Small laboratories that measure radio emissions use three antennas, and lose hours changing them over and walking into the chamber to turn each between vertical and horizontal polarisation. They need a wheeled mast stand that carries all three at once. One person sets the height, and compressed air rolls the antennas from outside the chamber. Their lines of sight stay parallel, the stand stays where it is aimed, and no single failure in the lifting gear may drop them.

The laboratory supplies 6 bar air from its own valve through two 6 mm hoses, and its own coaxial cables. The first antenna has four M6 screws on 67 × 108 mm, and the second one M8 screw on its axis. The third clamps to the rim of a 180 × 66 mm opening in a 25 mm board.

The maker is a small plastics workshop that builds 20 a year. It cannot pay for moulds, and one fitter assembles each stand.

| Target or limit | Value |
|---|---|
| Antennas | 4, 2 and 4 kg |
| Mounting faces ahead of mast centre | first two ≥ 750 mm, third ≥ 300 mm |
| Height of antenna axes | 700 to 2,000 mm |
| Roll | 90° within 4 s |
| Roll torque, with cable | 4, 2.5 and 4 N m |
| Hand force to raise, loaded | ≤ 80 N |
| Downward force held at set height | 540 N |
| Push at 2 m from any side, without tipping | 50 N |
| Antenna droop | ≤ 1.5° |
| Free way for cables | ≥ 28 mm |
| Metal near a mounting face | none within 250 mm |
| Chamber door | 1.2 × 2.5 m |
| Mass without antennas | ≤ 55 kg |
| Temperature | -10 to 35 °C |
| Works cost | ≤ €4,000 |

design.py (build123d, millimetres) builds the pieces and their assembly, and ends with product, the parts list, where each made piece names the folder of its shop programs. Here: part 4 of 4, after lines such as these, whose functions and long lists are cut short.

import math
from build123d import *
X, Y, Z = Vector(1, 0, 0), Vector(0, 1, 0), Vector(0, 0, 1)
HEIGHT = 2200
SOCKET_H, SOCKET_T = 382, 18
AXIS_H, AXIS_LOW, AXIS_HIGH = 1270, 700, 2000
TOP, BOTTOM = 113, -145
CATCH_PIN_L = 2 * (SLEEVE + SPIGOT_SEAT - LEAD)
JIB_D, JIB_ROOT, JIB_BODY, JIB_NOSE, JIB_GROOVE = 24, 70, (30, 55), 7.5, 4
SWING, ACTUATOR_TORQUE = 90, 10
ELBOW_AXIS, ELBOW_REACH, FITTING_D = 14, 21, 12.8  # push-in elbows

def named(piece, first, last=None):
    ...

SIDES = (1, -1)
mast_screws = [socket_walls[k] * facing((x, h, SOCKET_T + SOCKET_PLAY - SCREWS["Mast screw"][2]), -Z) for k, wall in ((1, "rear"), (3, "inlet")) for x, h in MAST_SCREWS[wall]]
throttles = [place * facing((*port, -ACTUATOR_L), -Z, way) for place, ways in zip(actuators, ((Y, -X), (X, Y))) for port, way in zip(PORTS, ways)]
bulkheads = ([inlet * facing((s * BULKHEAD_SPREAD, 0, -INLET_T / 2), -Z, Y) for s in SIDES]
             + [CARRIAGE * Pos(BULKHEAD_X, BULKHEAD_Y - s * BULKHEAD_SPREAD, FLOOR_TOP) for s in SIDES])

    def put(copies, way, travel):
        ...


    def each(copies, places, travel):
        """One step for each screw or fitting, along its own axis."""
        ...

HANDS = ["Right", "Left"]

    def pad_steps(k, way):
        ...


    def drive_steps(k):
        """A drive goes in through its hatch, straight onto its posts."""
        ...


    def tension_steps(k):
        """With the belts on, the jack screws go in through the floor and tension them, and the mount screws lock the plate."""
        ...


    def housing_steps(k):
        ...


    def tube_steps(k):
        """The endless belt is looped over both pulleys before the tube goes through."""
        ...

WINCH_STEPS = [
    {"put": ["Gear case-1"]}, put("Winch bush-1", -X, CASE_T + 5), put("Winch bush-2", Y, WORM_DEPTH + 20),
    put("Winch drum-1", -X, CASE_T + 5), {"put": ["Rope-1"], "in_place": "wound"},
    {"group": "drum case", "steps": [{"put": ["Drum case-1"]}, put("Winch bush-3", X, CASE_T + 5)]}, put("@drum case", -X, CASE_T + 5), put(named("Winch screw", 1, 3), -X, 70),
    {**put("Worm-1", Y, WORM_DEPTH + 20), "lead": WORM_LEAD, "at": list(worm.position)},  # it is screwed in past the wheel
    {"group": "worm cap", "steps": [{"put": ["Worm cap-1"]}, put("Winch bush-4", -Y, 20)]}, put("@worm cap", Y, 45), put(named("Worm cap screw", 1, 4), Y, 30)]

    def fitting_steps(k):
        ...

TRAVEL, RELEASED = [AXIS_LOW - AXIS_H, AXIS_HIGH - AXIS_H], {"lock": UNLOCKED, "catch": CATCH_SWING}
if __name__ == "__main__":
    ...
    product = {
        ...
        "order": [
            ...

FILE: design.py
            {"group": "mast", "steps": [{"put": ["Mast-1"]}, put("Knob nut-1", X, 30), put("Rivet nut-1", Y, 30), put("Mast cap-1", Z, 25)]}, put("@mast", Z, SOCKET_H + 20),
            put("Knob washer-1", X, 10), put("Socket knob-1", X, 50), *each(named("Mast screw", 1, len(mast_screws)), mast_screws, 30),
            put("Buffer block-1", Y, 30), put(named("Block screw", 1, 2), Y, 45), put("Buffer-1", Z, 30),
            {"group": "carriage", "steps": [
                housing_steps(0), {"put": ["@Right housing"]},
                {"group": "lock plate", "steps": [
                    {"put": ["Sleeve front-1"]}, *pad_steps(2, Y), put("Nut block-1", Y, 40), put("Star knob-1", -Y, 40),
                    put("Lock shoe-1", Y, 25), put(named("Shoe screw", 1, 2), Y, 35), put(named("Shoe lining", 1, 2), Y, 10)]},
                put("@lock plate", -X, 20),
                {"group": "back plate", "steps": [{"put": ["Sleeve back-1"]}, *pad_steps(3, -Y)]},
                put("@back plate", -X, 20), put(named("Sleeve screw", 1, 8), X, 38),
                {"group": "fall catch", "steps": [{"put": ["Catch-1"]}, put(named("Catch lining", 1, 2), -Y, 10)]},
                put("Catch spring-1", Y, 30), put("@fall catch", Y, 60), put(named("Catch pin", 1, 2), -X, CATCH_PIN_L),
                housing_steps(1), put("@Left housing", -X, 40), put(named("Sleeve screw", 9, 16), -X, 38),
                {"group": "winch", "steps": WINCH_STEPS}, put("@winch", Y, 60), put(named("Winch screw", 4, 6), Y, 40),
                put("Crank-1", Y, 30), put("Crank screw-1", -X, 40), put(["Grip spindle-1", "Grip-1"], Y, 25),
                *drive_steps(0), *drive_steps(1),
                {"group": "left floor", "steps": [
                    {"put": ["Left floor-1"]}, put(named("Tee", 1, 2), Z, 10), put(named("Tee screw", 1, 2), Z, 20), put(named("Tee nut", 1, 2), -Z, 10),
                    put(named("Bulkhead", 3, 4), Z, 40), put(named("Bulkhead nut", 3, 4), -Z, 30)]},
                put("@left floor", -X, 450), put("Right floor-1", X, 450),
                *[step for k in (1, 0, 2) for step in tube_steps(k)],  # the inner tube first, as its belt runs in the double pulley's rear row
                *tension_steps(0), *tension_steps(1), put(named("Hatch", 1, 2), Y, 20), put(named("Hatch screw", 1, 6), Y, 20),
                *[step for k, s in enumerate(SIDES) for step in (
                    put(f"{HANDS[k]} cover-1", Vector(s, 0, 1).normalized(), 60),
                    put(named("Cover screw", 10 * k + 1, 10 * k + 6), Z, 20), put(named("Cover screw", 10 * k + 7, 10 * k + 10), X * s, 20))],
            ]},
            put("@carriage", Z, HEIGHT - AXIS_H - BOTTOM + 50),  # with the lock undone and its shoe pushed back; it is tightened once the carriage is on
            *[put(copy, Y, 30) for copy in ("Stop collar-1", "Stop screw-1")],
            put("Jib-1", Y, JIB_ROOT + 10), put("Jib screw-1", -X, 30),
            *[step for k in range(3) for step in fitting_steps(k)],
            # The coil comes in one with its tails: it is drawn out by hand, and they are pushed into the bulkheads
            put("Coil tails-1", Z, 25), put("Coil tails-2", -Z, 25), {"put": ["Coiled hose-1"], "in_place": "threaded"},
        ],
        "show": [
            {"move": {"roll": 150}, "seconds": 0.5},
            {"move": RELEASED, "seconds": 0.3},
            {"move": {"crank": 25 * 360}, "seconds": 3, "steady": True},
            {"move": {"lock": 0, "catch": 0}, "seconds": 0.3},
            {"move": {"near roll": SWING, "far roll": SWING}, "seconds": 3},
            {"move": {"near roll": 0, "far roll": 0}, "seconds": 3},
        ],
        "carries": [{"on": ["Flange-1"], "newtons": 40}, {"on": ["Bracket upright-1"], "newtons": 20}, {"on": ["Frame-1"], "newtons": 40}],
        "spec": {
            "size": [None, None, HEIGHT], "grams": 41000,
            "loads": [{"joint": "height", "newtons": 540}],
            "work": [{"drive": f"{hand.lower()} actuator", "by": "fluid", "out": f"{roll} roll", "travel": SWING, "newtons": torque, "rated": 1000 * ACTUATOR_TORQUE}
                     for hand, roll, torque in (("Right", "near", 6500), ("Left", "far", 4000))]
                    + [{"drive": "crank", "by": "hand", "out": "height", "travel": AXIS_HIGH - AXIS_LOW, "newtons": 600}],
            "flows": [{"of": "air", "bar": 6, "bore": 2, "in": list((source * Pos(ELBOW_REACH - 2, 0, ELBOW_AXIS)).position), "out": list((place * Pos(0, 0, -10)).position)}
                      for source, place in zip(bulkheads[:2] * 2, throttles)],
        },
    }
